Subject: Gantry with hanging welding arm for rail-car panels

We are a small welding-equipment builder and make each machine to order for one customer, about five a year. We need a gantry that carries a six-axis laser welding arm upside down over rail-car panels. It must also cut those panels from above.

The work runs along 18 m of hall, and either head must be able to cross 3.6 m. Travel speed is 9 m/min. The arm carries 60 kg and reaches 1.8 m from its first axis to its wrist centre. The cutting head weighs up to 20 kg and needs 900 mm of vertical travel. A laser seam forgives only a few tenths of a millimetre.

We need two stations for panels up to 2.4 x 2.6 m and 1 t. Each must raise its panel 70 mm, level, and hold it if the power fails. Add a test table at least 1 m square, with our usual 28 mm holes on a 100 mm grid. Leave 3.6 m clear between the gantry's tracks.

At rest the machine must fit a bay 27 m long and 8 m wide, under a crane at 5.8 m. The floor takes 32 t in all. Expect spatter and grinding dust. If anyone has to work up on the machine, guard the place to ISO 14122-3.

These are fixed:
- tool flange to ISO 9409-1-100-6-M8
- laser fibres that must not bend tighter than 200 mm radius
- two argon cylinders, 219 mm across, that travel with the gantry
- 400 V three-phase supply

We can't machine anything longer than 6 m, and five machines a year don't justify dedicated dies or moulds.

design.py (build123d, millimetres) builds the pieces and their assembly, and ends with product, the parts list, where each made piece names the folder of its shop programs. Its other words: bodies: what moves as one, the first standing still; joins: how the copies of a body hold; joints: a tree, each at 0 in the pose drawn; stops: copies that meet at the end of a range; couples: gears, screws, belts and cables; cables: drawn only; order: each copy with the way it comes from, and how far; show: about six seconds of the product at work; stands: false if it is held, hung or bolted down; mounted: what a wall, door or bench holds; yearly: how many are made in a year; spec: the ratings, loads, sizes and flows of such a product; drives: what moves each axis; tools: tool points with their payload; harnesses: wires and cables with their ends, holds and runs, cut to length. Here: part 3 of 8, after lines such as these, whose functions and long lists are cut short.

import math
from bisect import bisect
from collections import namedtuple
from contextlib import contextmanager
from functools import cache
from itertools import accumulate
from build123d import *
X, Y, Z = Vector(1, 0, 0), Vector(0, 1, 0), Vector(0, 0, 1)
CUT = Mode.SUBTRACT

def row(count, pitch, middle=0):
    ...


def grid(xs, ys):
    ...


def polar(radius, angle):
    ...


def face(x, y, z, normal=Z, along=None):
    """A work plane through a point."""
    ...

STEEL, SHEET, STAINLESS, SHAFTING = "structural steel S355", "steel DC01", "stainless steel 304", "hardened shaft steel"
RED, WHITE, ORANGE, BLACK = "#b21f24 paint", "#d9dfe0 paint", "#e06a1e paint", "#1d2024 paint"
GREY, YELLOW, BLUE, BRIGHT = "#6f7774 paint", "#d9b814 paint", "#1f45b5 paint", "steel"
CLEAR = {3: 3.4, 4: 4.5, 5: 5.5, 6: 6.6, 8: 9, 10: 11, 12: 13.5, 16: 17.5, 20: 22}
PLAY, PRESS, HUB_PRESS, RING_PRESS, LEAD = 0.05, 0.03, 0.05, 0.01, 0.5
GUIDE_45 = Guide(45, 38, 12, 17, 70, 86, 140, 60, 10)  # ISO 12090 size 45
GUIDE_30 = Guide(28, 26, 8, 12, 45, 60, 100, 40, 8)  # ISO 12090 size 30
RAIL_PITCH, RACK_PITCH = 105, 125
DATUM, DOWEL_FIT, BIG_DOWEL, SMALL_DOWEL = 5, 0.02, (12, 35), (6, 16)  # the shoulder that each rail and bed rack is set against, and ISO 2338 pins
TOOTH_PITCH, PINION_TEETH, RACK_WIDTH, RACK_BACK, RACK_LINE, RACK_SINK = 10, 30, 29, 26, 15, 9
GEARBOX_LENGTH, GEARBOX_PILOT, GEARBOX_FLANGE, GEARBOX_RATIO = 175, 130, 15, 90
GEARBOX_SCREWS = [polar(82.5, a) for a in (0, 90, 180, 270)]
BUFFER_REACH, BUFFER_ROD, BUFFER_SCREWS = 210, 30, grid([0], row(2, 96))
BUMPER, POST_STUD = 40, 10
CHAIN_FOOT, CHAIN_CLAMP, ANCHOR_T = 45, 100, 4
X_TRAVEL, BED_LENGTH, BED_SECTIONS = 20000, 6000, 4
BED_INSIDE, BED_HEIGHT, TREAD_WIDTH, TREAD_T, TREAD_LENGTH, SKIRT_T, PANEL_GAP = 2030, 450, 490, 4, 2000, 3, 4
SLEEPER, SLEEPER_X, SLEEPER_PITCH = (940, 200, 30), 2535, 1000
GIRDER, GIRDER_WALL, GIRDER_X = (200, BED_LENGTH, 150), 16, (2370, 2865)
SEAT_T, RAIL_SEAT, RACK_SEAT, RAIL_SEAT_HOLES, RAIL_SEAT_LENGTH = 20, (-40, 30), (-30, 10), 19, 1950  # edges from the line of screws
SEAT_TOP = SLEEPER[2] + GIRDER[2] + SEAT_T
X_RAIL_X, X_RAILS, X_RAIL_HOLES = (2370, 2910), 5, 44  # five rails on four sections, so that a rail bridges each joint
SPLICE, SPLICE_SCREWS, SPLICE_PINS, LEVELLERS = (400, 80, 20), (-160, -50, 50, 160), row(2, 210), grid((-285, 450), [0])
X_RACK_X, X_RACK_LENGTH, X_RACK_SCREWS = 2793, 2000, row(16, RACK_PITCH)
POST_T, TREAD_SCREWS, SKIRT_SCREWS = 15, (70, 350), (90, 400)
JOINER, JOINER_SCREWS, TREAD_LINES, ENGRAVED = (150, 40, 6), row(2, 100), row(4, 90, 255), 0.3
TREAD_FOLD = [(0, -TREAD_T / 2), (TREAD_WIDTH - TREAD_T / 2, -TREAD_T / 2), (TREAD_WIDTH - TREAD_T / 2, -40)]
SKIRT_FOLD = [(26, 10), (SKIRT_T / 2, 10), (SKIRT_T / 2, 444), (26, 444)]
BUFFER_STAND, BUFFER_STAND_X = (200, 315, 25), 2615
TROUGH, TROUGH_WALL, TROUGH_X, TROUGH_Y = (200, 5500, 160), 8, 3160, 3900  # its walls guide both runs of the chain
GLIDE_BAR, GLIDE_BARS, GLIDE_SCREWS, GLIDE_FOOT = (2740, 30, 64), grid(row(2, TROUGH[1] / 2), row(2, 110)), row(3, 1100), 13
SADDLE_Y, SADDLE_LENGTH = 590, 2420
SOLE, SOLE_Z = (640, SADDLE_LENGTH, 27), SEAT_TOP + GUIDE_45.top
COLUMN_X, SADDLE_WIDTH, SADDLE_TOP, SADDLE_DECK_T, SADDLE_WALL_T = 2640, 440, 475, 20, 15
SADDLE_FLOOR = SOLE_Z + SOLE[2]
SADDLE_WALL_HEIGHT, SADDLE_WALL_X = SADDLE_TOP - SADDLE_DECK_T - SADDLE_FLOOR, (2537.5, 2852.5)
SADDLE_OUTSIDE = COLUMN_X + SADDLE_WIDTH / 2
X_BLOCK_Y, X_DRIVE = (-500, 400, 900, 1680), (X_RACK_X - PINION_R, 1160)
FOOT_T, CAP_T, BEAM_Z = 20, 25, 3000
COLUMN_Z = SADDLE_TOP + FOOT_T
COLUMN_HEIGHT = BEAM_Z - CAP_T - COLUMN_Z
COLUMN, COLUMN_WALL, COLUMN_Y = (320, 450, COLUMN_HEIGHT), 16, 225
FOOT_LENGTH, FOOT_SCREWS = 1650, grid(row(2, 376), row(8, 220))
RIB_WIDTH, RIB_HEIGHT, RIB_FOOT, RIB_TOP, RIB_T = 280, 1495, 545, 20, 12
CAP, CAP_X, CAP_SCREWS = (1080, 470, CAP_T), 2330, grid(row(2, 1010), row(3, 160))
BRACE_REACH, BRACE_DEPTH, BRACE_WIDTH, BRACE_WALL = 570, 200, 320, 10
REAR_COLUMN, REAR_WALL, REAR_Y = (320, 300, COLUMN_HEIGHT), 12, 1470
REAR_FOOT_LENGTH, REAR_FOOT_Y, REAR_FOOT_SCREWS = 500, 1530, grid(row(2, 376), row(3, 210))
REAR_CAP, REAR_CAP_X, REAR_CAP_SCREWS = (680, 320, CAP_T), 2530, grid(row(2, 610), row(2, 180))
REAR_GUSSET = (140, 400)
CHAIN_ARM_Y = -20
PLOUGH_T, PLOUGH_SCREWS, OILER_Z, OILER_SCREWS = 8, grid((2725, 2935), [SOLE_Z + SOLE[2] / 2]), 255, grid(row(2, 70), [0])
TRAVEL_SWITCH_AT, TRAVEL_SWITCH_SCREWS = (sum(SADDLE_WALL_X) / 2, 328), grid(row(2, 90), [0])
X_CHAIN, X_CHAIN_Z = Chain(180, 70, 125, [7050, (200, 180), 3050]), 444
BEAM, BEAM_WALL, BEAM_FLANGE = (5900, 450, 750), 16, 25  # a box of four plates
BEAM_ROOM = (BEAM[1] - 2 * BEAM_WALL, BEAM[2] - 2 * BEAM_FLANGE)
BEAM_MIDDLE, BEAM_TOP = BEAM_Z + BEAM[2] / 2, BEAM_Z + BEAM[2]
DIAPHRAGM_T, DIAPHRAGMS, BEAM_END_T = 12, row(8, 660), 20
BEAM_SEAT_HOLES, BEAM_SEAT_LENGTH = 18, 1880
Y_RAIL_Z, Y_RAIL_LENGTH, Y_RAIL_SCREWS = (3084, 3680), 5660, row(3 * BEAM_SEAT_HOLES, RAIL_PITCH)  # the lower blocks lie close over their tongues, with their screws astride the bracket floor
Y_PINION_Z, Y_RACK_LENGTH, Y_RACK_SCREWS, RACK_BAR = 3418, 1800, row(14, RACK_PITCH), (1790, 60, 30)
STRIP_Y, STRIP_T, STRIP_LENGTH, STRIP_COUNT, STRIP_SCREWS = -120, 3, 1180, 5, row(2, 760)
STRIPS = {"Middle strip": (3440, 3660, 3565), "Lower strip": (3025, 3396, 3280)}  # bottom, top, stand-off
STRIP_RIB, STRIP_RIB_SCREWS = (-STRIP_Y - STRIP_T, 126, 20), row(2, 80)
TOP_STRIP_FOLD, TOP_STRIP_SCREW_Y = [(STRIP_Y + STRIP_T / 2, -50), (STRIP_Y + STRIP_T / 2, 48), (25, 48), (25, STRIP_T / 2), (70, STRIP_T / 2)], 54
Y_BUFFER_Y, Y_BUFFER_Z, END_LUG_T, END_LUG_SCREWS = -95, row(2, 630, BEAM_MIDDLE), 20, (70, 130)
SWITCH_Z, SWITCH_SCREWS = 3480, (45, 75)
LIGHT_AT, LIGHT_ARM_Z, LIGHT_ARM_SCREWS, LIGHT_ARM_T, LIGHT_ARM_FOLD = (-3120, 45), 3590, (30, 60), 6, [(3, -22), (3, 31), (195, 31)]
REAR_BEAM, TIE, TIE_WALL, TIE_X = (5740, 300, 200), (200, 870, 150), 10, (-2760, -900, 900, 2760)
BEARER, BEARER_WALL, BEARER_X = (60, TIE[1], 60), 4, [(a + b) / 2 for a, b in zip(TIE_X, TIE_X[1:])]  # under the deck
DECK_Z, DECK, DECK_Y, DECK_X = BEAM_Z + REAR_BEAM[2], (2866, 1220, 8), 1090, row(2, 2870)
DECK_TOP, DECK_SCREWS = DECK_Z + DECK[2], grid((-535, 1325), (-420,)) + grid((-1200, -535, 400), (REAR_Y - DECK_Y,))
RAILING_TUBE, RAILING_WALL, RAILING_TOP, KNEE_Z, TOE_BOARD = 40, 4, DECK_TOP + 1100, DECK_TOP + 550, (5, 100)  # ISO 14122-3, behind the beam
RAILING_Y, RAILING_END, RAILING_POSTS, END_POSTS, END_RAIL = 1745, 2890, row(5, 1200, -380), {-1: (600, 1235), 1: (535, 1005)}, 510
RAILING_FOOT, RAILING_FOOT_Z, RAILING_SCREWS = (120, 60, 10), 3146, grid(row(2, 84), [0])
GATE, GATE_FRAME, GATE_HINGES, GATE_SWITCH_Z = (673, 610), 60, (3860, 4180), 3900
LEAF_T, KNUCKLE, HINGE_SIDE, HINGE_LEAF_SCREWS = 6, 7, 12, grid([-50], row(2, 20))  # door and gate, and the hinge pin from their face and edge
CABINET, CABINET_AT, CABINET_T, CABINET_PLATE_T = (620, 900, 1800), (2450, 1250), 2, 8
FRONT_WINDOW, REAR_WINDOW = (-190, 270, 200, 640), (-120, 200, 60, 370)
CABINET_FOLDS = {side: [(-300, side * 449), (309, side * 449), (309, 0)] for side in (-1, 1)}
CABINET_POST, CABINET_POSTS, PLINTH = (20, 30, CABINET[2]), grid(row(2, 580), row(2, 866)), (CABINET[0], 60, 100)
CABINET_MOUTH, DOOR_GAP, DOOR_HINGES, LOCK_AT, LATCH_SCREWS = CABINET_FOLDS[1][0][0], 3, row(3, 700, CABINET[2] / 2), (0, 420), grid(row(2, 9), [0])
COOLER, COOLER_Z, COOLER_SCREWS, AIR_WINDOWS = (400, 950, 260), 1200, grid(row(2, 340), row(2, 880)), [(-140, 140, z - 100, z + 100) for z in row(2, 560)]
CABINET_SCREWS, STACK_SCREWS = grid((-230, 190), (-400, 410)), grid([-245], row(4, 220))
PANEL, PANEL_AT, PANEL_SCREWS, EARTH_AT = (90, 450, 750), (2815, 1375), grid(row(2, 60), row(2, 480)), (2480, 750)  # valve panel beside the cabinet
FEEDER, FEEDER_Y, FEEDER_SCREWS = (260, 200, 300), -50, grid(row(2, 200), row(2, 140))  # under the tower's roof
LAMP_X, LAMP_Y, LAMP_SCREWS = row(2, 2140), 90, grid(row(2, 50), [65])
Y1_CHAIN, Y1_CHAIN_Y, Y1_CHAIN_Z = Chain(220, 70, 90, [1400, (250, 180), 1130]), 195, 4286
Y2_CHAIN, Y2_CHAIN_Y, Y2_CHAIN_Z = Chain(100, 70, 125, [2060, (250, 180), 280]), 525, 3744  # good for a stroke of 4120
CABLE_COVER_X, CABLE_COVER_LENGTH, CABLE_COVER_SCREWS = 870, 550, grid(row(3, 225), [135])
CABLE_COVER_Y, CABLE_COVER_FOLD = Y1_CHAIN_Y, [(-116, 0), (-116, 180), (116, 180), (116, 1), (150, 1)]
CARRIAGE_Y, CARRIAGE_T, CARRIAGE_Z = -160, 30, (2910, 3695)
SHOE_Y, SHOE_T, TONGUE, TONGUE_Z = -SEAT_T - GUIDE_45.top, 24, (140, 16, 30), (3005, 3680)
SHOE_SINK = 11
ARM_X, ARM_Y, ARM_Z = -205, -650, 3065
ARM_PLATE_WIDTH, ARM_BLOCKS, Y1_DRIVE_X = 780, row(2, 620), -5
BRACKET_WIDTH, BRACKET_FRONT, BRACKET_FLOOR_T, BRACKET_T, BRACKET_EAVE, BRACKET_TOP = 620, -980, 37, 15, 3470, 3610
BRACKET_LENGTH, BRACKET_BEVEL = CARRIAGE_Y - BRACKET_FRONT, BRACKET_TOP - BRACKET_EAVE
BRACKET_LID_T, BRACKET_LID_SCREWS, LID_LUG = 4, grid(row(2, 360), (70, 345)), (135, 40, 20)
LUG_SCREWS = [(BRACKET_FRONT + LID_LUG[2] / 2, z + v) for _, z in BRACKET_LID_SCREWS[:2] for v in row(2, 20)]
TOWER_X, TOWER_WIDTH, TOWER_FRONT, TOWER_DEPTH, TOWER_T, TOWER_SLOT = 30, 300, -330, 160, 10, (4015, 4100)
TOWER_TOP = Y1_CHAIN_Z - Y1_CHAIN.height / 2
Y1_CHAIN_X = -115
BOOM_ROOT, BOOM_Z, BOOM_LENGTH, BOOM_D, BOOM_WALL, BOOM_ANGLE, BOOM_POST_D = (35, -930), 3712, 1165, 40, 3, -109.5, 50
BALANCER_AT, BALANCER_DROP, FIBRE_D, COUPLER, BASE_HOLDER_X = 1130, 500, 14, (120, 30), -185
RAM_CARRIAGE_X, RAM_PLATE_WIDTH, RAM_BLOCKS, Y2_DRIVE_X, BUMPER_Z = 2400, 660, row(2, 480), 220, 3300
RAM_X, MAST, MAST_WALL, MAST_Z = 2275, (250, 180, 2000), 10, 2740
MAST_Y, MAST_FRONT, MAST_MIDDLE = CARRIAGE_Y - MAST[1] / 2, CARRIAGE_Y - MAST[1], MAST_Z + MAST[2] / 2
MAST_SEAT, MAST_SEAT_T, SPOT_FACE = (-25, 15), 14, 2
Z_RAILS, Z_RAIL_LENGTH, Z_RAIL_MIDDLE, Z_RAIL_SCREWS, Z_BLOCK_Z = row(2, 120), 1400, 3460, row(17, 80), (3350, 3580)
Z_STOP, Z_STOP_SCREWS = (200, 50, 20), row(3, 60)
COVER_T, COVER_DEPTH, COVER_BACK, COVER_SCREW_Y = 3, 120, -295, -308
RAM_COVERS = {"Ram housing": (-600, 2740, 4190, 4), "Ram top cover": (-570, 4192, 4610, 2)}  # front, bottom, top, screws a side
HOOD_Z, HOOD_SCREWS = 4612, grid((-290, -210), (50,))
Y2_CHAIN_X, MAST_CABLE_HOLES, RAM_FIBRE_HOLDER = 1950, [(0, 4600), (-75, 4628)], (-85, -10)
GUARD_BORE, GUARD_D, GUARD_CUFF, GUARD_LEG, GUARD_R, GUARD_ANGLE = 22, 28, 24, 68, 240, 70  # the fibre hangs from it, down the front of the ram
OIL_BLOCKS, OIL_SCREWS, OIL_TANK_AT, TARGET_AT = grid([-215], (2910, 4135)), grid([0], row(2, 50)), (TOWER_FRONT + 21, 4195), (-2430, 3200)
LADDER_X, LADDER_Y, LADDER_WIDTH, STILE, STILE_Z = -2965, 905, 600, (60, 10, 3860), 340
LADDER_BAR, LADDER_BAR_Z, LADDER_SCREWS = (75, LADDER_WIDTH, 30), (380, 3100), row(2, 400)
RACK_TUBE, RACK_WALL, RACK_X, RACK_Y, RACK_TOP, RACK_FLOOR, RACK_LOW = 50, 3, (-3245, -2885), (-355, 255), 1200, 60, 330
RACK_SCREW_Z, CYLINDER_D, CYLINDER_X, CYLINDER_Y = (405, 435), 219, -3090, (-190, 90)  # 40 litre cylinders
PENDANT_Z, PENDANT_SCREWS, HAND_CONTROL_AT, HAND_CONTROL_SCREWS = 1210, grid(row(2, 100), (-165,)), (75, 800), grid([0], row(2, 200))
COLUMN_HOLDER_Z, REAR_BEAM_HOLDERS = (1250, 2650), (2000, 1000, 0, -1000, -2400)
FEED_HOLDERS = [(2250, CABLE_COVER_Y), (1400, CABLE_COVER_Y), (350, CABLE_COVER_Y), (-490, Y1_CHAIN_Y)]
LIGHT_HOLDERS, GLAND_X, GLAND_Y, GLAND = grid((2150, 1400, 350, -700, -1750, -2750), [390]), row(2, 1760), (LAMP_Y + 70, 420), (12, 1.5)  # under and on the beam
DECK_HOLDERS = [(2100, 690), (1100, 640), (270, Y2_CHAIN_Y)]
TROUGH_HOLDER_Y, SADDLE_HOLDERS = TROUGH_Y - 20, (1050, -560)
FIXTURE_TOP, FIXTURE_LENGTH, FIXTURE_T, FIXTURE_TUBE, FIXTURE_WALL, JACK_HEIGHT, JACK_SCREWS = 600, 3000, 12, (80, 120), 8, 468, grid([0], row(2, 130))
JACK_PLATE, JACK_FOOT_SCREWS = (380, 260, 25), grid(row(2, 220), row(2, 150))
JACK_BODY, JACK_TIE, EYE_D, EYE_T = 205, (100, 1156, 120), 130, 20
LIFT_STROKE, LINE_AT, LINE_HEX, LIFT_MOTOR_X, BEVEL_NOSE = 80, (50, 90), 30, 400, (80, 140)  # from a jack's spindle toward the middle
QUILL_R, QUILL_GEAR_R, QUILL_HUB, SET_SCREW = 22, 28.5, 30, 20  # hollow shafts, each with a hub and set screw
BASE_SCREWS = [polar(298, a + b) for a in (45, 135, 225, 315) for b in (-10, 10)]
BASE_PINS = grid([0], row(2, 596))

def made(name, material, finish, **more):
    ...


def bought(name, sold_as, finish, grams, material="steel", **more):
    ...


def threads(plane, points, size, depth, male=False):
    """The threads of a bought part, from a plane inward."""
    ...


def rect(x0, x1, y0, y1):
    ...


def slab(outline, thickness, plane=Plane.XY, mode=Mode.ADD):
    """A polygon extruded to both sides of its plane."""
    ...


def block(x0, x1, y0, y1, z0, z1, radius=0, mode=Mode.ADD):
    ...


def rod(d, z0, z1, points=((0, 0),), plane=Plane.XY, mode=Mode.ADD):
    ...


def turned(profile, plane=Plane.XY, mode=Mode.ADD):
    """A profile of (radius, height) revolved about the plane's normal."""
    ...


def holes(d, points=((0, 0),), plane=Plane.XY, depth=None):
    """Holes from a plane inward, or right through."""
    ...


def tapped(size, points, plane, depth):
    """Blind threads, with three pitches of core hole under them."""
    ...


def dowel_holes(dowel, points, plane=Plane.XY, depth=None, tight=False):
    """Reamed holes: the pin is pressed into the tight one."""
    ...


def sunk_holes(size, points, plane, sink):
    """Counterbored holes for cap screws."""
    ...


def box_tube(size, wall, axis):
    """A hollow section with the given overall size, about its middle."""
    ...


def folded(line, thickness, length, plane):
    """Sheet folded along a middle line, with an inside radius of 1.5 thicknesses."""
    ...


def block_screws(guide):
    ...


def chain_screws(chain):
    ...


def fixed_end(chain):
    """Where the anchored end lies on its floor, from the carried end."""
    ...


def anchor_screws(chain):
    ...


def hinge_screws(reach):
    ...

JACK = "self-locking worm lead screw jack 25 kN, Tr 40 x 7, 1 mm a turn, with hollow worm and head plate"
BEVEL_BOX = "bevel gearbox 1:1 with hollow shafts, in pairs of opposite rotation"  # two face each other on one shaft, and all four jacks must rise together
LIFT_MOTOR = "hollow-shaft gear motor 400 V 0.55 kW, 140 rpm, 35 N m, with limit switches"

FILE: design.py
LINE_AXIS, CROSS_AXIS, MOTOR_AXIS = face(LINE_AT[0], -95, LINE_AT[1], Y, -X), face(BEVEL_NOSE[1], 0, LINE_AT[1], -X, -Y), face(-170, 0, LINE_AT[1], X)
SET_SEAT = face(0, QUILL_R, -SET_SCREW, Y)


def quill_profile(length, gap=0):
    """A hollow shaft with the blank of its gear."""
    r, gear, low, high = QUILL_R + gap, QUILL_GEAR_R + gap, length / 2 - 20 - gap, length / 2 + 20 + gap
    return [(0, -QUILL_HUB), (r, -QUILL_HUB), (r, low), (gear, low), (gear, high), (r, high), (r, length + gap), (0, length + gap)]


def set_thread(plane):
    return threads(Plane(plane.location * SET_SEAT.location), [(0, 0)], 6, QUILL_R - LINE_HEX / 2)


def hexagon(across_flats, length, plane=Plane.XY, mode=Mode.ADD):
    with BuildSketch(plane) as sketch:
        RegularPolygon(across_flats / 2, 6, major_radius=False)
    extrude(sketch.sketch, length, mode=mode)


def quill(plane, length):
    with BuildPart() as part:
        turned(quill_profile(length), plane)
        hexagon(LINE_HEX + PLAY, length + QUILL_HUB, plane.offset(-QUILL_HUB), CUT)
        holes(6, plane=Plane(plane.location * SET_SEAT.location), depth=QUILL_R)
    return part.part


def gear_foot():
    block(-125, 125, -95, 95, JACK_PLATE[2], JACK_PLATE[2] + 15, 10)
    holes(CLEAR[12], JACK_FOOT_SCREWS)


@bought("Fixture jack", JACK, BLUE, 18000)
def make_fixture_jack():
    with BuildPart() as part:
        gear_foot()
        block(-95, 95, -95, 95, JACK_PLATE[2], 150, 30)
        turned([(0, 150), (80, 150), (60, JACK_BODY), (0, JACK_BODY)])
        turned([(0, 45), (26, 45), (26, 118 + LIFT_STROKE), (20 + PLAY, 118 + LIFT_STROKE), (20 + PLAY, JACK_BODY), (0, JACK_BODY)], mode=CUT)
        turned(quill_profile(190, PLAY), LINE_AXIS, CUT)
    return part.part


@bought("Jack worm", JACK, BRIGHT, 1600, threads=set_thread(LINE_AXIS))
def make_jack_worm():
    return quill(LINE_AXIS, 190)


@bought("Bevel box", BEVEL_BOX, "#3d4745 paint", 14000)
def make_bevel_box():
    with BuildPart() as part:
        gear_foot()
        block(-20, 95, -95, 95, JACK_PLATE[2], 160, 12)
        rod(110, 0, BEVEL_NOSE[1] - BEVEL_NOSE[0], plane=CROSS_AXIS)
        turned(quill_profile(190, PLAY), LINE_AXIS, CUT)
        turned(quill_profile(BEVEL_NOSE[1] - BEVEL_NOSE[0], PLAY), CROSS_AXIS, CUT)
    return part.part


@bought("Bevel box output", BEVEL_BOX, BRIGHT, 1600, threads=set_thread(LINE_AXIS))
def make_bevel_box_output():
    return quill(LINE_AXIS, 190)


@bought("Bevel box reverse output", BEVEL_BOX, BRIGHT, 1600, threads=set_thread(LINE_AXIS))
def make_bevel_box_reverse_output():
    """Its gear meshes with the other side of the input gear."""
    return quill(LINE_AXIS, 190)


@bought("Bevel box input", BEVEL_BOX, BRIGHT, 840, threads=set_thread(CROSS_AXIS))
def make_bevel_box_input():
    return quill(CROSS_AXIS, BEVEL_NOSE[1] - BEVEL_NOSE[0])


@bought("Lift motor", LIFT_MOTOR, "#3a4044 paint", 15000)
def make_lift_motor():
    with BuildPart() as part:
        gear_foot()
        block(-170, -60, -60, 60, JACK_PLATE[2] + 5, 175, 12)  # gear
        slab([polar(r, 15 * k + a) for k in range(24) for r, a in ((54, -5), (62, -2), (62, 2), (54, 5))], 160, MOTOR_AXIS.offset(190))  # finned frame
        turned([(0, 270), (63, 270), (63, 325), (50, 340), (0, 340)], MOTOR_AXIS)  # fan cowl
        block(-20, 70, -40, 40, 135, 190, 8)  # terminal box
        turned(quill_profile(340, PLAY), MOTOR_AXIS, CUT)
    return part.part


@bought("Lift motor shaft", LIFT_MOTOR, BRIGHT, 2450, threads=set_thread(MOTOR_AXIS))
def make_lift_motor_shaft():
    return quill(MOTOR_AXIS, 340)


@bought("Jack spindle", JACK, BLACK, 9000)
def make_jack_spindle():
    with BuildPart() as part:
        turned([(0, JACK_BODY), (55, JACK_BODY), (55, 370), (40, 385), (40, JACK_HEIGHT - 15), (0, JACK_HEIGHT - 15)])
        turned([(0, 45), (20, 45), (20, 108), (25, 108), (25, 118), (20, 118), (20, JACK_BODY), (0, JACK_BODY)])  # the stop collar ends its travel
        block(-50, 50, -85, 85, JACK_HEIGHT - 15, JACK_HEIGHT, 10)
        holes(CLEAR[8], JACK_SCREWS, face(0, 0, JACK_HEIGHT), 15)
    return part.part


# ---------------------------------------------------------------- beds
def plate(outline, thickness):
    with BuildPart() as part:
        slab(outline, thickness)
    return part.part


def bar(size):
    with BuildPart() as part:
        Box(*size)
    return part.part


def hollow_bar(size, wall, axis):
    with BuildPart() as part:
        box_tube(size, wall, axis)
    return part.part

@made("Sleeper", STEEL, RED)
def make_sleeper():
    with BuildPart() as part:
        Box(*SLEEPER)
        holes(30, grid((-330, 150), row(2, 100)))  # for the foundation's M24 anchors
        holes(16, LEVELLERS)
    return part.part


@made("Bed girder", STEEL, RED)
def make_bed_girder():
    side = face(GIRDER[0] / 2, 0, 0, X)
    at_ends = lambda places: [(y - math.copysign(BED_LENGTH / 2, y), 0) for y in places]
    with BuildPart() as part:
        box_tube(GIRDER, GIRDER_WALL, "Y")
        holes(16, at_ends(SPLICE_SCREWS), side, GIRDER_WALL)
        dowel_holes(BIG_DOWEL, at_ends(SPLICE_PINS), side, GIRDER_WALL, tight=True)
    return part.part


@made("Splice plate", STEEL, RED)
def make_splice_plate():
    with BuildPart() as part:
        Box(*SPLICE)
        holes(CLEAR[16], grid(SPLICE_SCREWS, [0]))
        dowel_holes(BIG_DOWEL, grid(SPLICE_PINS, [0]), tight=True)
    return part.part


def guide_seat(length, edges, thickness, datum, size, screws):
    """A bar along x whose top and shoulder are milled after welding; the screws stand on y = 0, and the shoulder at y = -datum."""
    with BuildPart() as part:
        slab([(edges[0], 0), (edges[1], 0), (edges[1], thickness), (-datum, thickness), (-datum, thickness + DATUM), (edges[0], thickness + DATUM)], length, Plane.YZ)
        holes(size, grid(screws, [0]))
    return part.part


@made("Rail seat", STEEL, BRIGHT)
def make_rail_seat():
    return guide_seat(RAIL_SEAT_LENGTH, RAIL_SEAT, SEAT_T, GUIDE_45.width / 2, GUIDE_45.screw, row(RAIL_SEAT_HOLES, RAIL_PITCH))


@made("Rack seat", STEEL, BRIGHT)
def make_rack_seat():
    return guide_seat(X_RACK_LENGTH - 10, RACK_SEAT, SEAT_T, RACK_BACK - RACK_LINE, 8, X_RACK_SCREWS)


@made("Cover post", STEEL, RED)
def make_cover_post():
    top, foot = BED_HEIGHT - TREAD_T, SLEEPER[2]
    with BuildPart() as part:
        slab([(45, foot), (200, foot), (200, 330), (260, 390), (460, 405), (460, top), (32, top), (32, 430), (SKIRT_T, 430), (SKIRT_T, 60)], POST_T)
        tapped(6, grid(TREAD_SCREWS, [0]), face(0, top, 0, Y), 12)
        tapped(6, grid(SKIRT_SCREWS, [0]), face(SKIRT_T, 0, 0, -X), 12)
    return part.part


@made("Tread cover", STAINLESS, "stainless steel")
def make_tread_cover():
    with BuildPart() as part:
        folded(TREAD_FOLD, TREAD_T, TREAD_LENGTH - PANEL_GAP, Plane.XZ)
        holes(CLEAR[6], grid(TREAD_SCREWS, row(2, SLEEPER_PITCH)))
        for x in TREAD_LINES:
            block(x - ENGRAVED / 2, x + ENGRAVED / 2, -TREAD_LENGTH / 2, TREAD_LENGTH / 2, -ENGRAVED, 0, mode=CUT)
    return part.part


@made("Bed skirt", SHEET, RED)
def make_bed_skirt():
    with BuildPart() as part:
        folded(SKIRT_FOLD, SKIRT_T, SLEEPER_PITCH - PANEL_GAP, Plane.XZ)
        holes(CLEAR[6], grid([0], SKIRT_SCREWS) + grid(row(2, SLEEPER_PITCH - 2 * JOINER_SCREWS[1]), SKIRT_SCREWS[1:]), Plane.YZ)
    return part.part


@made("Skirt joiner", STEEL, RED)
def make_skirt_joiner():
    """Keeps two skirts flush at their seam."""
    with BuildPart() as part:
        Box(*JOINER)
        holes(6, grid(JOINER_SCREWS, [0]))
    return part.part


BUFFER_HEIGHT = SOLE_Z + SOLE[2] / 2 - SLEEPER[2]


@made("Buffer stand", STEEL, RED)
def make_buffer_stand():
    with BuildPart() as part:
        slab(rect(-BUFFER_STAND[0] / 2, BUFFER_STAND[0] / 2, 0, BUFFER_STAND[1]), BUFFER_STAND[2])
        holes(BUFFER_ROD + 4, [(0, BUFFER_HEIGHT)])
        holes(10, BUFFER_SCREWS, face(0, BUFFER_HEIGHT, 0, Z, Y))
    return part.part


@made("Chain trough", STEEL, GREY)
def make_chain_trough():
    w, h = TROUGH[0] / 2, TROUGH[2]
    with BuildPart() as part:
        slab([(-w, 0), (w, 0), (w, h), (w - TROUGH_WALL, h), (w - TROUGH_WALL, TROUGH_WALL), (TROUGH_WALL - w, TROUGH_WALL), (TROUGH_WALL - w, h), (-w, h)], TROUGH[1], Plane.YZ)
        holes(8, [(TROUGH_HOLDER_Y - TROUGH_Y + TROUGH[1] / 2, 0)] + [(x + u, y) for x, y in GLIDE_BARS for u in GLIDE_SCREWS])
        holes(6, anchor_screws(X_CHAIN), face(CHAIN_ARM_Y - fixed_end(X_CHAIN).X - TROUGH_Y - TROUGH[1] / 2, 0, 0, Z, -X))
        holes(CLEAR[12], grid(row(3, 2400), [0]))
    return part.part


@made("Glide bar", "HDPE", "black plastic")
def make_glide_bar():
    """The X chain's upper run settles on its lower run, and short of the anchor on two rows of these, which stand over the fixed cables."""
    with BuildPart() as part:
        block(-GLIDE_BAR[0] / 2, GLIDE_BAR[0] / 2, -GLIDE_BAR[1] / 2, GLIDE_BAR[1] / 2, 0, GLIDE_BAR[2])
        sunk_holes(8, grid(GLIDE_SCREWS, [0]), face(0, 0, GLIDE_BAR[2]), GLIDE_BAR[2] - GLIDE_FOOT)
    return part.part


# ---------------------------------------------------------------- saddles: x outward from the column's middle
@made("Saddle sole", STEEL, RED)
def make_saddle_sole():
    drive = face(X_DRIVE[0] - COLUMN_X, X_DRIVE[1] - SADDLE_Y, 0)
    with BuildPart() as part:
        Box(*SOLE)
        holes(CLEAR[10], [(x - COLUMN_X + u, y - SADDLE_Y + v) for x, y in grid(X_RAIL_X, X_BLOCK_Y) for u, v in block_screws(GUIDE_45)])
        holes(GEARBOX_PILOT + 2, plane=drive)  # room to set the mesh
        holes(10, GEARBOX_SCREWS, drive)
        for end in (-1, 1):
            tapped(8, [(x - COLUMN_X, 0) for x, _ in PLOUGH_SCREWS], face(0, end * SADDLE_LENGTH / 2, 0, end * Y), 20)
    return part.part


@made("Plough", STEEL, RED)
def make_plough():
    """Closes the gap under the sole to 4 round rack and outer rail, and sweeps them."""
    low, rail_half, outside = SEAT_TOP + DATUM + 4, GUIDE_45.width / 2 + 4, COLUMN_X + SOLE[0] / 2
    with BuildPart() as part:
        slab(rect(outside - 260, outside, low, SADDLE_FLOOR), PLOUGH_T)
        slab(rect(X_RACK_X - 8, X_RACK_X + RACK_BACK + 4, low, SEAT_TOP + RACK_WIDTH + 4), PLOUGH_T, mode=CUT)
        slab(rect(X_RAIL_X[1] - rail_half, X_RAIL_X[1] + rail_half, low, SEAT_TOP + GUIDE_45.height + 4), PLOUGH_T, mode=CUT)
        holes(CLEAR[8], PLOUGH_SCREWS)
        holes(6, OILER_SCREWS, face(X_RACK_X, OILER_Z, 0))
    return part.part


@made("Saddle wall", STEEL, RED)
def make_saddle_wall():
    with BuildPart() as part:
        slab(rect(-SADDLE_LENGTH / 2, SADDLE_LENGTH / 2, 0, SADDLE_WALL_HEIGHT), SADDLE_WALL_T)
        holes(10, grid(LADDER_SCREWS, [0]), face(LADDER_Y - SADDLE_Y, LADDER_BAR_Z[0] - SADDLE_FLOOR, 0))
        holes(10, grid(RACK_Y, RACK_SCREW_Z), face(-SADDLE_Y, -SADDLE_FLOOR, 0))
        holes(8, grid(SADDLE_HOLDERS, [RACK_SCREW_Z[1]]), face(-SADDLE_Y, -SADDLE_FLOOR, 0))
    return part.part


@made("Saddle rib", STEEL, RED)
def make_saddle_rib():
    with BuildPart() as part:
        Box(SADDLE_WALL_X[1] - SADDLE_WALL_X[0] - SADDLE_WALL_T, SADDLE_WALL_HEIGHT, SADDLE_WALL_T)
        holes(6, TRAVEL_SWITCH_SCREWS, face(0, TRAVEL_SWITCH_AT[1] - SADDLE_FLOOR - SADDLE_WALL_HEIGHT / 2, 0))
    return part.part


@made("Saddle deck", STEEL, RED)
def make_saddle_deck():
    with BuildPart() as part:
        Box(SADDLE_WIDTH, SADDLE_LENGTH, SADDLE_DECK_T)
        holes(188, [(X_DRIVE[0] - COLUMN_X, X_DRIVE[1] - SADDLE_Y)])
        holes(16, FOOT_SCREWS, face(0, COLUMN_Y - SADDLE_Y, 0))
        holes(16, REAR_FOOT_SCREWS, face(0, REAR_FOOT_Y - SADDLE_Y, 0))
    return part.part


@made("Chain arm", STEEL, RED)
def make_chain_arm():
    with BuildPart() as part:
        slab(rect(SADDLE_OUTSIDE - TROUGH_X, X_CHAIN.width / 2 + 10, -CHAIN_CLAMP - 30, 0), 20)
        holes(6, chain_screws(X_CHAIN), face(0, 0, 0, Z, -Y))
        holes(8, [(0, -CHAIN_CLAMP)])
    return part.part


# ---------------------------------------------------------------- columns
@made("Column foot", STEEL, RED)
def make_column_foot():
    with BuildPart() as part:
        Box(SADDLE_WIDTH, FOOT_LENGTH, FOOT_T)
        holes(CLEAR[16], FOOT_SCREWS)
        holes(40, grid([0], row(3, 450)))  # vents
    return part.part


@made("Column", STEEL, RED)
def make_column():
    return hollow_bar(COLUMN, COLUMN_WALL, "Z")


RIB_SLOPE, RIB_LENGTH = math.atan2(RIB_FOOT - RIB_TOP, RIB_HEIGHT), math.hypot(RIB_FOOT - RIB_TOP, RIB_HEIGHT)


def up_rib(z):
    return (z - COLUMN_Z) / math.cos(RIB_SLOPE)


@made("Buttress cheek", STEEL, RED)
def make_buttress_cheek():
    return plate([(0, 0), (RIB_FOOT, 0), (RIB_TOP, RIB_HEIGHT), (0, RIB_HEIGHT)], RIB_T + 3)


@made("Buttress face", STEEL, RED)
def make_buttress_face():
    with BuildPart() as part:
        slab(rect(-RIB_WIDTH / 2, RIB_WIDTH / 2, 0, RIB_LENGTH), RIB_T)
        holes(6, PENDANT_SCREWS, face(0, up_rib(PENDANT_Z), 0))
        holes(6, HAND_CONTROL_SCREWS, face(HAND_CONTROL_AT[0], up_rib(HAND_CONTROL_AT[1]), 0))
    return part.part


@made("Buttress cap", STEEL, RED)
def make_buttress_cap():
    return bar((RIB_WIDTH, RIB_TOP - 4, 8))


@made("Knee brace", STEEL, RED)
def make_knee_brace():
    length = BRACE_REACH * math.sqrt(2)
    with BuildPart() as part:
        box_tube((BRACE_DEPTH, BRACE_WIDTH, length), BRACE_WALL, "Z")
        slab([(BRACE_DEPTH / 2 + 10, length / 2 + 10), (BRACE_DEPTH / 2 - length / 2, 0), (BRACE_DEPTH / 2 + 10, -length / 2 - 10)], 2 * BRACE_WIDTH, Plane.XZ, Mode.INTERSECT)
    return part.part


@made("Knee web", STEEL, RED)
def make_knee_web():
    leg = BRACE_REACH - BRACE_DEPTH * math.sqrt(2)
    return plate([(0, 0), (leg - 10, 0), (leg - 10, -10), (10, 10 - leg), (0, 10 - leg)], RIB_T)


@made("Column cap", STEEL, RED)
def make_column_cap():
    with BuildPart() as part:
        Box(*CAP)
        holes(CLEAR[16], CAP_SCREWS)
    return part.part


@made("Rear foot", STEEL, RED)
def make_rear_foot():
    with BuildPart() as part:
        Box(SADDLE_WIDTH, REAR_FOOT_LENGTH, FOOT_T)
        holes(CLEAR[16], REAR_FOOT_SCREWS)
        holes(40, [(0, REAR_Y - REAR_FOOT_Y)])  # vent
    return part.part


@made("Rear column", STEEL, RED)
def make_rear_column():
    with BuildPart() as part:
        box_tube(REAR_COLUMN, REAR_WALL, "Z")
        holes(8, grid([0], COLUMN_HOLDER_Z), face(REAR_COLUMN[0] / 2, 0, -COLUMN_Z - COLUMN_HEIGHT / 2, X), REAR_WALL)
    return part.part


@made("Rear gusset", STEEL, RED)
def make_rear_gusset():
    return plate([(0, 0), (REAR_GUSSET[0], 0), (40, REAR_GUSSET[1]), (0, REAR_GUSSET[1])], RIB_T)


@made("Rear cap", STEEL, RED)
def make_rear_cap():
    with BuildPart() as part:
        Box(*REAR_CAP)
        holes(CLEAR[12], REAR_CAP_SCREWS)
    return part.part


# ---------------------------------------------------------------- beam: its planes take x and y as the machine does
@made("Beam top", STEEL, WHITE)
def make_beam_top():
    top = face(0, -COLUMN_Y, BEAM_FLANGE / 2)
    with BuildPart() as part:
        Box(*BEAM[:2], BEAM_FLANGE)
        tapped(8, FEED_HOLDERS + LIGHT_HOLDERS, top, 12)
        holes(GLAND[0], grid(GLAND_X, GLAND_Y[1:]), top)
        tapped(6, [(x + u, TOP_STRIP_SCREW_Y) for x in row(STRIP_COUNT, STRIP_LENGTH) for u in STRIP_SCREWS], top, 12)
        tapped(6, [(CABLE_COVER_X + x, CABLE_COVER_Y + y) for x, y in CABLE_COVER_SCREWS], top, 12)
        tapped(6, [(ARM_X + Y1_CHAIN_X + fixed_end(Y1_CHAIN).X + x, Y1_CHAIN_Y + y) for x, y in anchor_screws(Y1_CHAIN)], top, 12)
    return part.part


@made("Beam sole", STEEL, WHITE)
def make_beam_sole():
    with BuildPart() as part:
        Box(*BEAM[:2], BEAM_FLANGE)
        holes(16, [(side * CAP_X + x, y) for side in (-1, 1) for x, y in CAP_SCREWS])
        holes(8, [(x + u, LAMP_Y + v) for x in LAMP_X for u, v in LAMP_SCREWS], face(0, -COLUMN_Y, 0))
        holes(GLAND[0], grid(GLAND_X, GLAND_Y[:1]), face(0, -COLUMN_Y, 0))
    return part.part


@made("Beam web", STEEL, WHITE)
def make_beam_web():
    with BuildPart() as part:
        Box(BEAM[0], BEAM_ROOM[1], BEAM_WALL)
        holes(8, grid(LAMP_X, [0]))
    return part.part


@made("Diaphragm", STEEL, WHITE)
def make_diaphragm():
    with BuildPart() as part:
        with BuildSketch():
            RectangleRounded(*BEAM_ROOM, 2 * BEAM_WALL)
            SlotOverall(520, 260, rotation=90, mode=CUT)
        extrude(amount=DIAPHRAGM_T / 2, both=True)
    return part.part


@made("Beam end", STEEL, WHITE)
def make_beam_end():
    plane = face(-COLUMN_Y, -BEAM_MIDDLE, 0)
    with BuildPart() as part:
        with BuildSketch():
            RectangleRounded(*BEAM_ROOM, BEAM_WALL)
        extrude(amount=BEAM_END_T / 2, both=True)
        holes(12, grid(END_LUG_SCREWS, Y_BUFFER_Z), plane)
        holes(6, grid(SWITCH_SCREWS, [SWITCH_Z]) + grid(LIGHT_ARM_SCREWS, [LIGHT_ARM_Z]), plane)
    return part.part


@made("Beam seat", STEEL, BRIGHT)
def make_beam_seat():
    return guide_seat(BEAM_SEAT_LENGTH, RAIL_SEAT, SEAT_T, GUIDE_45.width / 2, GUIDE_45.screw, row(BEAM_SEAT_HOLES, RAIL_PITCH))


@made("Rack bar", STEEL, BRIGHT)
def make_rack_bar():
    with BuildPart() as part:
        Box(*RACK_BAR)
        tapped(8, grid(Y_RACK_SCREWS, [0]), face(0, -RACK_BAR[1] / 2, 0, -Y), 18)
    return part.part


@made("Strip rib", STEEL, WHITE)
def make_strip_rib():
    with BuildPart() as part:
        Box(*STRIP_RIB)
        tapped(6, grid(STRIP_RIB_SCREWS, [0]), face(-STRIP_RIB[0] / 2, 0, 0, -X), 12)
    return part.part


def cover_strip(bottom, top, rib):
    with BuildPart() as part:
        slab(rect(1 - STRIP_LENGTH / 2, STRIP_LENGTH / 2 - 1, bottom - rib, top - rib), STRIP_T)
        holes(CLEAR[6], grid(STRIP_SCREWS, STRIP_RIB_SCREWS))
    return part.part


@made("Middle strip", SHEET, WHITE)
def make_middle_strip():
    return cover_strip(*STRIPS["Middle strip"])


@made("Lower strip", SHEET, WHITE)
def make_lower_strip():
    return cover_strip(*STRIPS["Lower strip"])


@made("Top strip", SHEET, WHITE)
def make_top_strip():
    with BuildPart() as part:
        folded(TOP_STRIP_FOLD, STRIP_T, STRIP_LENGTH - 2, Plane.YZ)
        holes(CLEAR[6], grid(STRIP_SCREWS, [TOP_STRIP_SCREW_Y]))
    return part.part


@made("Buffer lug", STEEL, WHITE)
def make_buffer_lug():
    with BuildPart() as part:
        slab([(Y_BUFFER_Y - 42, -62), (0, -62), (160, -30), (160, 30), (0, 62), (Y_BUFFER_Y - 42, 62)], END_LUG_T)
        holes(BUFFER_ROD + 4, [(Y_BUFFER_Y, 0)])
        holes(10, BUFFER_SCREWS, face(Y_BUFFER_Y, 0, 0))
        holes(CLEAR[12], grid(END_LUG_SCREWS, [0]))
    return part.part


@made("Light arm", STEEL, WHITE)
def make_light_arm():
    with BuildPart() as part:
        folded(LIGHT_ARM_FOLD, LIGHT_ARM_T, 54, Plane.XY)
        holes(CLEAR[6], grid([0], row(2, LIGHT_ARM_SCREWS[1] - LIGHT_ARM_SCREWS[0])), Plane.YZ)
        holes(CLEAR[16], [(-LIGHT_AT[0] - BEAM[0] / 2, 0)], Plane.XZ)
    return part.part


@made("Cable cover", SHEET, BLACK)
def make_cable_cover():
    with BuildPart() as part:
        folded(CABLE_COVER_FOLD, 2, CABLE_COVER_LENGTH, Plane.YZ)
        holes(CLEAR[6], CABLE_COVER_SCREWS)
    return part.part


@made("Rear beam", STEEL, WHITE)
def make_rear_beam():
    with BuildPart() as part:
        box_tube(REAR_BEAM, REAR_WALL, "X")
        holes(12, [(side * REAR_CAP_X + x, y) for side in (-1, 1) for x, y in REAR_CAP_SCREWS], face(0, 0, REAR_WALL - REAR_BEAM[2] / 2), REAR_WALL)
        holes(8, [(side * (DECK_X[1] + x), 0) for side in (-1, 1) for x, y in DECK_SCREWS if y > 0], face(0, 0, REAR_BEAM[2] / 2), REAR_WALL)
        holes(8, grid(REAR_BEAM_HOLDERS, [0]), face(0, REAR_BEAM[1] / 2, 0, Y), REAR_WALL)
        holes(10, [(x + u, 0) for x in RAILING_POSTS for u, _ in RAILING_SCREWS], face(0, REAR_BEAM[1] / 2, RAILING_FOOT_Z - DECK_Z + REAR_BEAM[2] / 2, Y), REAR_WALL)
    return part.part


TIE_Y = BEAM[1] + TIE[1] / 2


@made("Beam tie", STEEL, WHITE)
def make_beam_tie():
    with BuildPart() as part:
        box_tube(TIE, TIE_WALL, "Y")
        holes(8, [(0, DECK_Y + DECK_SCREWS[0][1] - TIE_Y)], face(0, 0, TIE[2] / 2), TIE_WALL)
        holes(10, grid(LADDER_SCREWS, [0]), face(-TIE[0] / 2, LADDER_Y - TIE_Y, LADDER_BAR_Z[1] - DECK_Z + TIE[2] / 2, -X), TIE_WALL)
        for side, posts in END_POSTS.items():
            holes(10, [(y + u, 0) for y in posts for u, _ in RAILING_SCREWS], face(side * TIE[0] / 2, -TIE_Y, RAILING_FOOT_Z - DECK_Z + TIE[2] / 2, side * X), TIE_WALL)
    return part.part


@made("Deck bearer", STEEL, WHITE)
def make_deck_bearer():
    """Carries the deck midway between two ties; the middle one lies under its seam."""
    return hollow_bar(BEARER, BEARER_WALL, "Y")


@made("Deck plate", STEEL, WHITE)
def make_deck_plate():
    with BuildPart() as part:
        Box(*DECK)
        holes(CLEAR[8], DECK_SCREWS)
        holes(6, PANEL_SCREWS, face(PANEL_AT[0] - DECK_X[1], PANEL_AT[1] - DECK_Y, 0))
        holes(6, anchor_screws(Y2_CHAIN), face(Y2_CHAIN_X + fixed_end(Y2_CHAIN).X - DECK_X[1], Y2_CHAIN_Y - DECK_Y, 0))
        holes(8, DECK_HOLDERS + [EARTH_AT] + [(CABINET_AT[0] + x, CABINET_AT[1] + y) for x, y in CABINET_SCREWS], face(-DECK_X[1], -DECK_Y, 0))
    return part.part


RAILING_BOTTOM, RAILING_RIGHT = RAILING_FOOT_Z - RAILING_FOOT[1] / 2, RAILING_POSTS[-1] + RAILING_TUBE / 2
POST_LENGTH, LONG_RAIL = RAILING_TOP - RAILING_TUBE - RAILING_BOTTOM, RAILING_RIGHT + RAILING_END + RAILING_TUBE / 2
POST_MIDDLE, STUB_LENGTH = RAILING_BOTTOM + POST_LENGTH / 2, RAILING_Y - RAILING_TUBE / 2 - REAR_Y - REAR_BEAM[1] / 2 - RAILING_FOOT[2]


@made("Railing post", STEEL, WHITE)
def make_railing_post():
    return hollow_bar((RAILING_TUBE, RAILING_TUBE, POST_LENGTH), RAILING_WALL, "Z")


@made("Gate post", STEEL, WHITE)
def make_gate_post():
    with BuildPart() as part:
        add(make_railing_post())
        holes(6, [(0, POST_MIDDLE - z + v) for z in GATE_HINGES for _, v in hinge_screws(0)], face(0, RAILING_TUBE / 2, 0, Y), RAILING_WALL)
        holes(CLEAR[12], plane=face(0, 0, GATE_SWITCH_Z - POST_MIDDLE, X))
        holes(6, hinge_screws(0), face(-RAILING_TUBE / 2, 0, GATE_SWITCH_Z - POST_MIDDLE, -X), RAILING_WALL)
    return part.part


@made("Railing stub", STEEL, WHITE)
def make_railing_stub():
    return hollow_bar((RAILING_TUBE, STUB_LENGTH, RAILING_TUBE), RAILING_WALL, "Y")


@made("Railing foot", STEEL, WHITE)
def make_railing_foot():
    with BuildPart() as part:
        Box(*RAILING_FOOT)
        holes(CLEAR[10], RAILING_SCREWS)
    return part.part


@made("Long rail", STEEL, WHITE)
def make_long_rail():
    return hollow_bar((LONG_RAIL, RAILING_TUBE, RAILING_TUBE), RAILING_WALL, "X")


@made("End rail", STEEL, WHITE)
def make_end_rail():
    return hollow_bar((RAILING_TUBE, END_RAIL, RAILING_TUBE), RAILING_WALL, "Y")


@made("Long toe board", STEEL, WHITE)
def make_long_toe_board():
    return bar((LONG_RAIL - RAILING_TUBE, *TOE_BOARD))


@made("End toe board", STEEL, WHITE)
def make_end_toe_board():
    return bar((TOE_BOARD[0], END_RAIL, TOE_BOARD[1]))


def leaf_screws(width, heights):
    """The hinge screws of a door or gate that is hung at its +x edge."""
    return [(width / 2 + 1 + HINGE_SIDE + u, z + v) for z in heights for u, v in HINGE_LEAF_SCREWS]


@made("Gate", STEEL, WHITE)
def make_gate():
    with BuildPart() as part:
        with BuildSketch():
            RectangleRounded(*GATE, 30)
            RectangleRounded(GATE[0] - 2 * GATE_FRAME, GATE[1] - 2 * GATE_FRAME, 30, mode=CUT)
        extrude(amount=LEAF_T)
        holes(6, leaf_screws(GATE[0], GATE_HINGES), face(0, GATE[1] / 2 - RAILING_TOP, 0))
    return part.part


@made("Plinth", STEEL, WHITE)
def make_plinth():
    with BuildPart() as part:
        box_tube(PLINTH, RAILING_WALL, "X")
        holes(CLEAR[8], [(x, 0) for x, y in CABINET_SCREWS if y > 0])
    return part.part


@made("Cabinet floor", STEEL, WHITE)
def make_cabinet_floor():
    with BuildPart() as part:
        Box(*CABINET[:2], CABINET_PLATE_T)
        holes(CLEAR[8], CABINET_SCREWS)
        holes(6, STACK_SCREWS)
    return part.part


def cabinet_wall(side, window):
    with BuildPart() as part:
        folded(CABINET_FOLDS[side], CABINET_T, CABINET[2], face(0, 0, CABINET[2] / 2))
        slab(rect(*window), 20, face(0, side * CABINET[1] / 2, 0, -Y), CUT)
    return part.part


@made("Cabinet front", SHEET, WHITE)
def make_cabinet_front():
    return cabinet_wall(-1, FRONT_WINDOW)


@made("Cabinet back", SHEET, WHITE)
def make_cabinet_back():
    wall = face(0, CABINET[1] / 2, COOLER_Z, -Y)
    with BuildPart() as part:
        add(cabinet_wall(1, REAR_WINDOW))
        for window in AIR_WINDOWS:
            slab(rect(*window), 20, wall, CUT)
        holes(CLEAR[8], COOLER_SCREWS, wall)
        holes(CLEAR[6], [(x, z + v - COOLER_Z) for z in DOOR_HINGES for x, v in hinge_screws(CABINET_POSTS[0][0])], wall)
    return part.part


@made("Cabinet post", STEEL, WHITE)
def make_cabinet_post():
    with BuildPart() as part:
        Box(*CABINET_POST)
        tapped(6, [(0, 0)], face(0, 0, CABINET[2] / 2), 12)
        tapped(6, [(0, z + v - CABINET[2] / 2) for z in DOOR_HINGES for _, v in hinge_screws(0)], face(0, CABINET_POST[1] / 2, 0, Y), 12)
    return part.part


@made("Cabinet roof", SHEET, WHITE)
def make_cabinet_roof():
    with BuildPart() as part:
        Box(*CABINET[:2], 3)
        holes(CLEAR[6], CABINET_POSTS)
    return part.part


DOOR, DOOR_OPENING = (CABINET[1] - 2, CABINET[2] - 10), 2 * CABINET_POSTS[1][1] - CABINET_POST[1]


@made("Cabinet sill", STEEL, WHITE)
def make_cabinet_sill():
    return bar((CABINET_POST[0], DOOR_OPENING, CABINET_POST[1]))


@made("Cabinet door", "aluminium 5052-H32", WHITE)
def make_cabinet_door():
    with BuildPart() as part:
        Box(*DOOR, LEAF_T)
        holes(6, leaf_screws(DOOR[0], DOOR_HINGES), face(0, CABINET[2] / 2, 0, Z, -X))
        holes(20, [LOCK_AT])
    return part.part


@bought("Door gasket", "self-adhesive EPDM foam strip 22 x 4", "black rubber", 70, "foam")
def make_door_gasket():
    with BuildPart() as part:
        with BuildSketch():
            Rectangle(DOOR[0] - 6, DOOR[1] - 4)
            Rectangle(DOOR[0] - 50, DOOR[1] - 48, mode=CUT)
        extrude(amount=-4)
    return part.part


@made("Latch bar", STEEL, "zinc steel")
def make_latch_bar():
    """Its round ends turn in behind both posts."""
    with BuildPart() as part:
        with BuildSketch():
            SlotOverall(DOOR_OPENING + 36, 30)
        extrude(amount=LEAF_T)
        holes(CLEAR[4], LATCH_SCREWS)
    return part.part


# ---------------------------------------------------------------- carriages: heights are taken from the pinion's axis
def carriage_plate(width, blocks, drive_x):
    with BuildPart() as part:
        slab(rect(-width / 2, width / 2, CARRIAGE_Z[0] - Y_PINION_Z, CARRIAGE_Z[1] - Y_PINION_Z), CARRIAGE_T)
        holes(19, [(x + u, z + v - Y_PINION_Z) for x, z in grid(blocks, Y_RAIL_Z) for u, v in block_screws(GUIDE_45) if z + v < CARRIAGE_Z[1]])  # the driver's way to the block screws
        holes(GEARBOX_PILOT + 2, [(drive_x, 0)])
        holes(10, GEARBOX_SCREWS, face(drive_x, 0, 0))
    return part.part


@made("Arm carriage plate", STEEL, RED)
def make_arm_carriage_plate():
    return carriage_plate(ARM_PLATE_WIDTH, ARM_BLOCKS, Y1_DRIVE_X)


@made("Ram carriage plate", STEEL, "#2c3036 paint")
def make_ram_carriage_plate():
    with BuildPart() as part:
        add(carriage_plate(RAM_PLATE_WIDTH, RAM_BLOCKS, Y2_DRIVE_X))
        tapped(8, [(BUMPER_Z - Y_PINION_Z, 0)], face(-RAM_PLATE_WIDTH / 2, 0, 0, -X), 15)
    return part.part

def shoe(drop):
    with BuildPart() as part:
        slab(rect(-TONGUE[0] / 2, TONGUE[0] / 2, -drop, 48), SHOE_T)
        sunk_holes(10, block_screws(GUIDE_45), face(0, 0, SHOE_T / 2), SHOE_SINK)
    return part.part


@made("Upper shoe", STEEL, BLACK)
def make_upper_shoe():
    return shoe(48)


@made("Lower shoe", STEEL, BLACK)
def make_lower_shoe():
    return shoe(Y_RAIL_Z[0] - TONGUE_Z[0] + TONGUE[2] / 2)


@made("Shoe tongue", STEEL, BLACK)
def make_shoe_tongue():
    return bar(TONGUE)


BRACKET_HEIGHT = BRACKET_EAVE - ARM_Z - BRACKET_FLOOR_T
BRACKET_HOLDER, BRACKET_GLAND = (-430, 300), (-690, 200)


@made("Bracket floor", STEEL, RED)
def make_bracket_floor():
    with BuildPart() as part:
        slab(rect(-BRACKET_WIDTH / 2, BRACKET_WIDTH / 2, BRACKET_FRONT - ARM_Y, CARRIAGE_Y - ARM_Y), BRACKET_FLOOR_T)
        holes(300)
        holes(16, BASE_SCREWS)
        dowel_holes(BIG_DOWEL, BASE_PINS, tight=True)
        holes(POST_STUD, [(BASE_HOLDER_X, 0)])
    return part.part


@made("Bracket cheek", STEEL, RED)
def make_bracket_cheek():
    with BuildPart() as part:
        slab(rect(BRACKET_FRONT, CARRIAGE_Y, 0, BRACKET_HEIGHT), BRACKET_T)
        holes(8, [BRACKET_HOLDER])
        holes(CLEAR[6], LUG_SCREWS)
        holes(70, [BRACKET_GLAND])
    return part.part


ROOF_T, ROOF_HALF = 10, BRACKET_WIDTH / 2 - 5
BRACKET_ROOF_FOLD = [(-ROOF_HALF, 0), (-ROOF_HALF, 60), (BRACKET_BEVEL - 65 - ROOF_HALF, BRACKET_BEVEL - 5), (ROOF_HALF - BRACKET_BEVEL + 65, BRACKET_BEVEL - 5), (ROOF_HALF, 60), (ROOF_HALF, 0)]
COUPLER_AT = Vector(*BOOM_ROOT) - Vector(*polar(150, BOOM_ANGLE)) + Vector(*polar(60, BOOM_ANGLE + 90))  # beside the post, so that the fibre's plug draws out freely


@made("Bracket roof", "mild steel S235", RED)
def make_bracket_roof():
    with BuildPart() as part:
        folded(BRACKET_ROOF_FOLD, ROOF_T, BRACKET_LENGTH, Plane.XZ)
        holes(8, [(COUPLER_AT.X, COUPLER_AT.Y - BRACKET_FRONT - BRACKET_LENGTH / 2)])
    return part.part


@made("Bracket lid", SHEET, RED)
def make_bracket_lid():
    half, top, bevel = BRACKET_WIDTH / 2, BRACKET_HEIGHT + BRACKET_BEVEL, BRACKET_BEVEL - 62
    with BuildPart() as part:
        slab([(-half, -BRACKET_FLOOR_T), (half, -BRACKET_FLOOR_T), (half, top - bevel), (half - bevel, top), (bevel - half, top), (-half, top - bevel)], BRACKET_LID_T)
        holes(CLEAR[6], BRACKET_LID_SCREWS)
    return part.part


LUG_X = (BRACKET_WIDTH - LID_LUG[0]) / 2 - BRACKET_T


@made("Lid lug", STEEL, RED)
def make_lid_lug():
    with BuildPart() as part:
        Box(*LID_LUG)
        holes(6, [(BRACKET_LID_SCREWS[-1][0] - LUG_X, 0)])
        tapped(6, [(z - BRACKET_LID_SCREWS[0][1], 0) for _, z in LUG_SCREWS[:2]], face(LID_LUG[0] / 2, 0, 0, X), 12)
    return part.part


TOWER_HEIGHT = TOWER_TOP - TOWER_T - BRACKET_TOP


@made("Tower cheek", STEEL, RED)
def make_tower_cheek():
    with BuildPart() as part:
        slab(rect(TOWER_T, TOWER_DEPTH, 0, TOWER_HEIGHT), TOWER_T)
        block(TOWER_T + 22, TOWER_DEPTH - 22, 330, TOWER_HEIGHT - 50, -TOWER_T, TOWER_T, 30, CUT)
        holes(6, OIL_SCREWS, face(OIL_TANK_AT[0] - TOWER_FRONT, OIL_TANK_AT[1] - BRACKET_TOP, 0))
    return part.part


@made("Tower front", STEEL, RED)
def make_tower_front():
    return plate(rect(-TOWER_WIDTH / 2, TOWER_WIDTH / 2, 0, TOWER_SLOT[0] - BRACKET_TOP), TOWER_T)


@made("Tower brow", STEEL, RED)
def make_tower_brow():
    return plate(rect(-TOWER_WIDTH / 2, TOWER_WIDTH / 2, 0, TOWER_TOP - TOWER_T - TOWER_SLOT[1]), TOWER_T)


TOWER_HOLDER = (0, TOWER_FRONT + 85)


@made("Tower roof", STEEL, RED)
def make_tower_roof():
    chain = face(Y1_CHAIN_X - TOWER_X, Y1_CHAIN_Y, 0)
    with BuildPart() as part:
        slab(rect(-TOWER_WIDTH / 2, TOWER_WIDTH / 2, TOWER_FRONT, Y1_CHAIN_Y + Y1_CHAIN.width / 2), TOWER_T)
        holes(6, chain_screws(Y1_CHAIN), chain)
        holes(8, [(CHAIN_CLAMP, 0)], chain)
        holes(POST_STUD, [TOWER_HOLDER])
        holes(CLEAR[8], FEEDER_SCREWS, face(0, FEEDER_Y, 0))
    return part.part


@made("Boom post", STEEL, RED)
def make_boom_post():
    return bar((BOOM_POST_D, BOOM_POST_D, BOOM_Z + 30 - BRACKET_TOP))


GUARD_AXIS = Axis((GUARD_LEG, 0, -GUARD_R), Y)


def round_guard(angle):
    return face(*(GUARD_AXIS.position + Z.rotate(Axis.Y, angle) * GUARD_R), X.rotate(Axis.Y, angle), Y)


@bought("Bend guard", f"split bend guard for a {GUARD_BORE} mm fibre package, R{GUARD_R}", "#e3cf22 plastic", 105, "PA6")
def make_bend_guard():
    with BuildPart() as part:
        with BuildSketch(round_guard(0)) as sketch:
            Circle(GUARD_D / 2)
            Circle(GUARD_BORE / 2, mode=CUT)
        extrude(sketch.sketch, -GUARD_LEG - GUARD_CUFF / 2)
        revolve(sketch.sketch, GUARD_AXIS, GUARD_ANGLE)
        extrude(sketch.sketch.rotate(GUARD_AXIS, GUARD_ANGLE), GUARD_CUFF)
    return part.part


@bought("Fibre coupler", "fibre-to-fibre coupler with two QBH sockets, 6 kW", "black anodised aluminium", 900, "aluminium", threads=threads(Plane.XY, [(0, 0)], 8, 10, male=True))
def make_fibre_coupler():
    with BuildPart() as part:
        rod(8, -10, 0)
        block(-35, 35, -24, 24, 0, 55, 5)
        rod(34, -COUPLER[0] / 2, COUPLER[0] / 2, plane=face(0, 0, COUPLER[1], X))
    return part.part


@made("Boom", STEEL, "#b02a45 paint")
def make_boom():
    with BuildPart() as part:
        add(round_tube(BOOM_D, BOOM_WALL, BOOM_LENGTH))
        holes(CLEAR[8], plane=face(0, 0, BALANCER_AT, X))
    return part.part


@bought("Balancer", "spring balancer 1 to 3 kg with cord and open fibre saddle", "#c9d12a plastic", 700, "ABS", threads=threads(Plane.XY, [(0, 0)], 8, 14))
def make_balancer():
    with BuildPart() as part:
        rod(16, -35, 0)
        slab([(-16, -25), (16, -25), (42, -70), (40, -105), (22, -160), (-22, -160), (-40, -105), (-42, -70)], 44, Plane.XZ)
        rod(58, -27, 27, [(0, -88)], Plane.XZ)
        rod(3, 30 - BALANCER_DROP, -160)
        rod(48, -12, 12, plane=face(0, 0, 9 - BALANCER_DROP, X))
        holes(FIBRE_D + 19, plane=face(0, 0, 9 - BALANCER_DROP, X))
        block(-12, 12, 0, 25, 6 - BALANCER_DROP, 8 + FIBRE_D - BALANCER_DROP, mode=CUT)  # the fibre is laid in from the side
        holes(8, depth=14)
    return part.part


# ---------------------------------------------------------------- ram
def cover_screws(front, bottom, top, count):
    return row(count, (top - bottom - 160) / (count - 1), (top + bottom) / 2)


@made("Mast", STEEL, RED)
def make_mast():
    front, side = face(0, -MAST[1] / 2, -MAST_MIDDLE, -Y), face(0, -MAST_Y, -MAST_MIDDLE, X)
    with BuildPart() as part:
        box_tube(MAST, MAST_WALL, "Z")
        holes(CLEAR[8], grid(Z_RAILS, [Z_RAIL_MIDDLE + z for z in Z_RAIL_SCREWS]), front, MAST_WALL)
        holes(CLEAR[8], grid(Z_STOP_SCREWS, [MAST_Z + Z_STOP[2] / 2]), front, MAST_WALL)
        holes(14, grid(Z_STOP_SCREWS, [MAST_Z + Z_STOP[2] / 2]), front.offset(MAST_WALL - MAST[1]), MAST_WALL)
        holes(19, [(RAM_CARRIAGE_X + RAM_BLOCKS[0] + GUIDE_45.holes / 2 - RAM_X, z + v) for z in Y_RAIL_Z for v in row(2, GUIDE_45.holes)], front)
        holes(50, MAST_CABLE_HOLES, front)
        holes(6, [(y, z + v) for y, z in OIL_BLOCKS for _, v in OIL_SCREWS], side.offset(MAST_WALL - MAST[0] / 2), MAST_WALL)
        holes(6, [(COVER_SCREW_Y, z) for cover in RAM_COVERS.values() for z in cover_screws(*cover)] + [(y, HOOD_Z + z) for y, z in HOOD_SCREWS], side)
    return part.part


@made("Mast seat", STEEL, BRIGHT)
def make_mast_seat():
    return guide_seat(Z_RAIL_LENGTH, MAST_SEAT, MAST_SEAT_T, GUIDE_30.width / 2, GUIDE_30.screw, Z_RAIL_SCREWS)
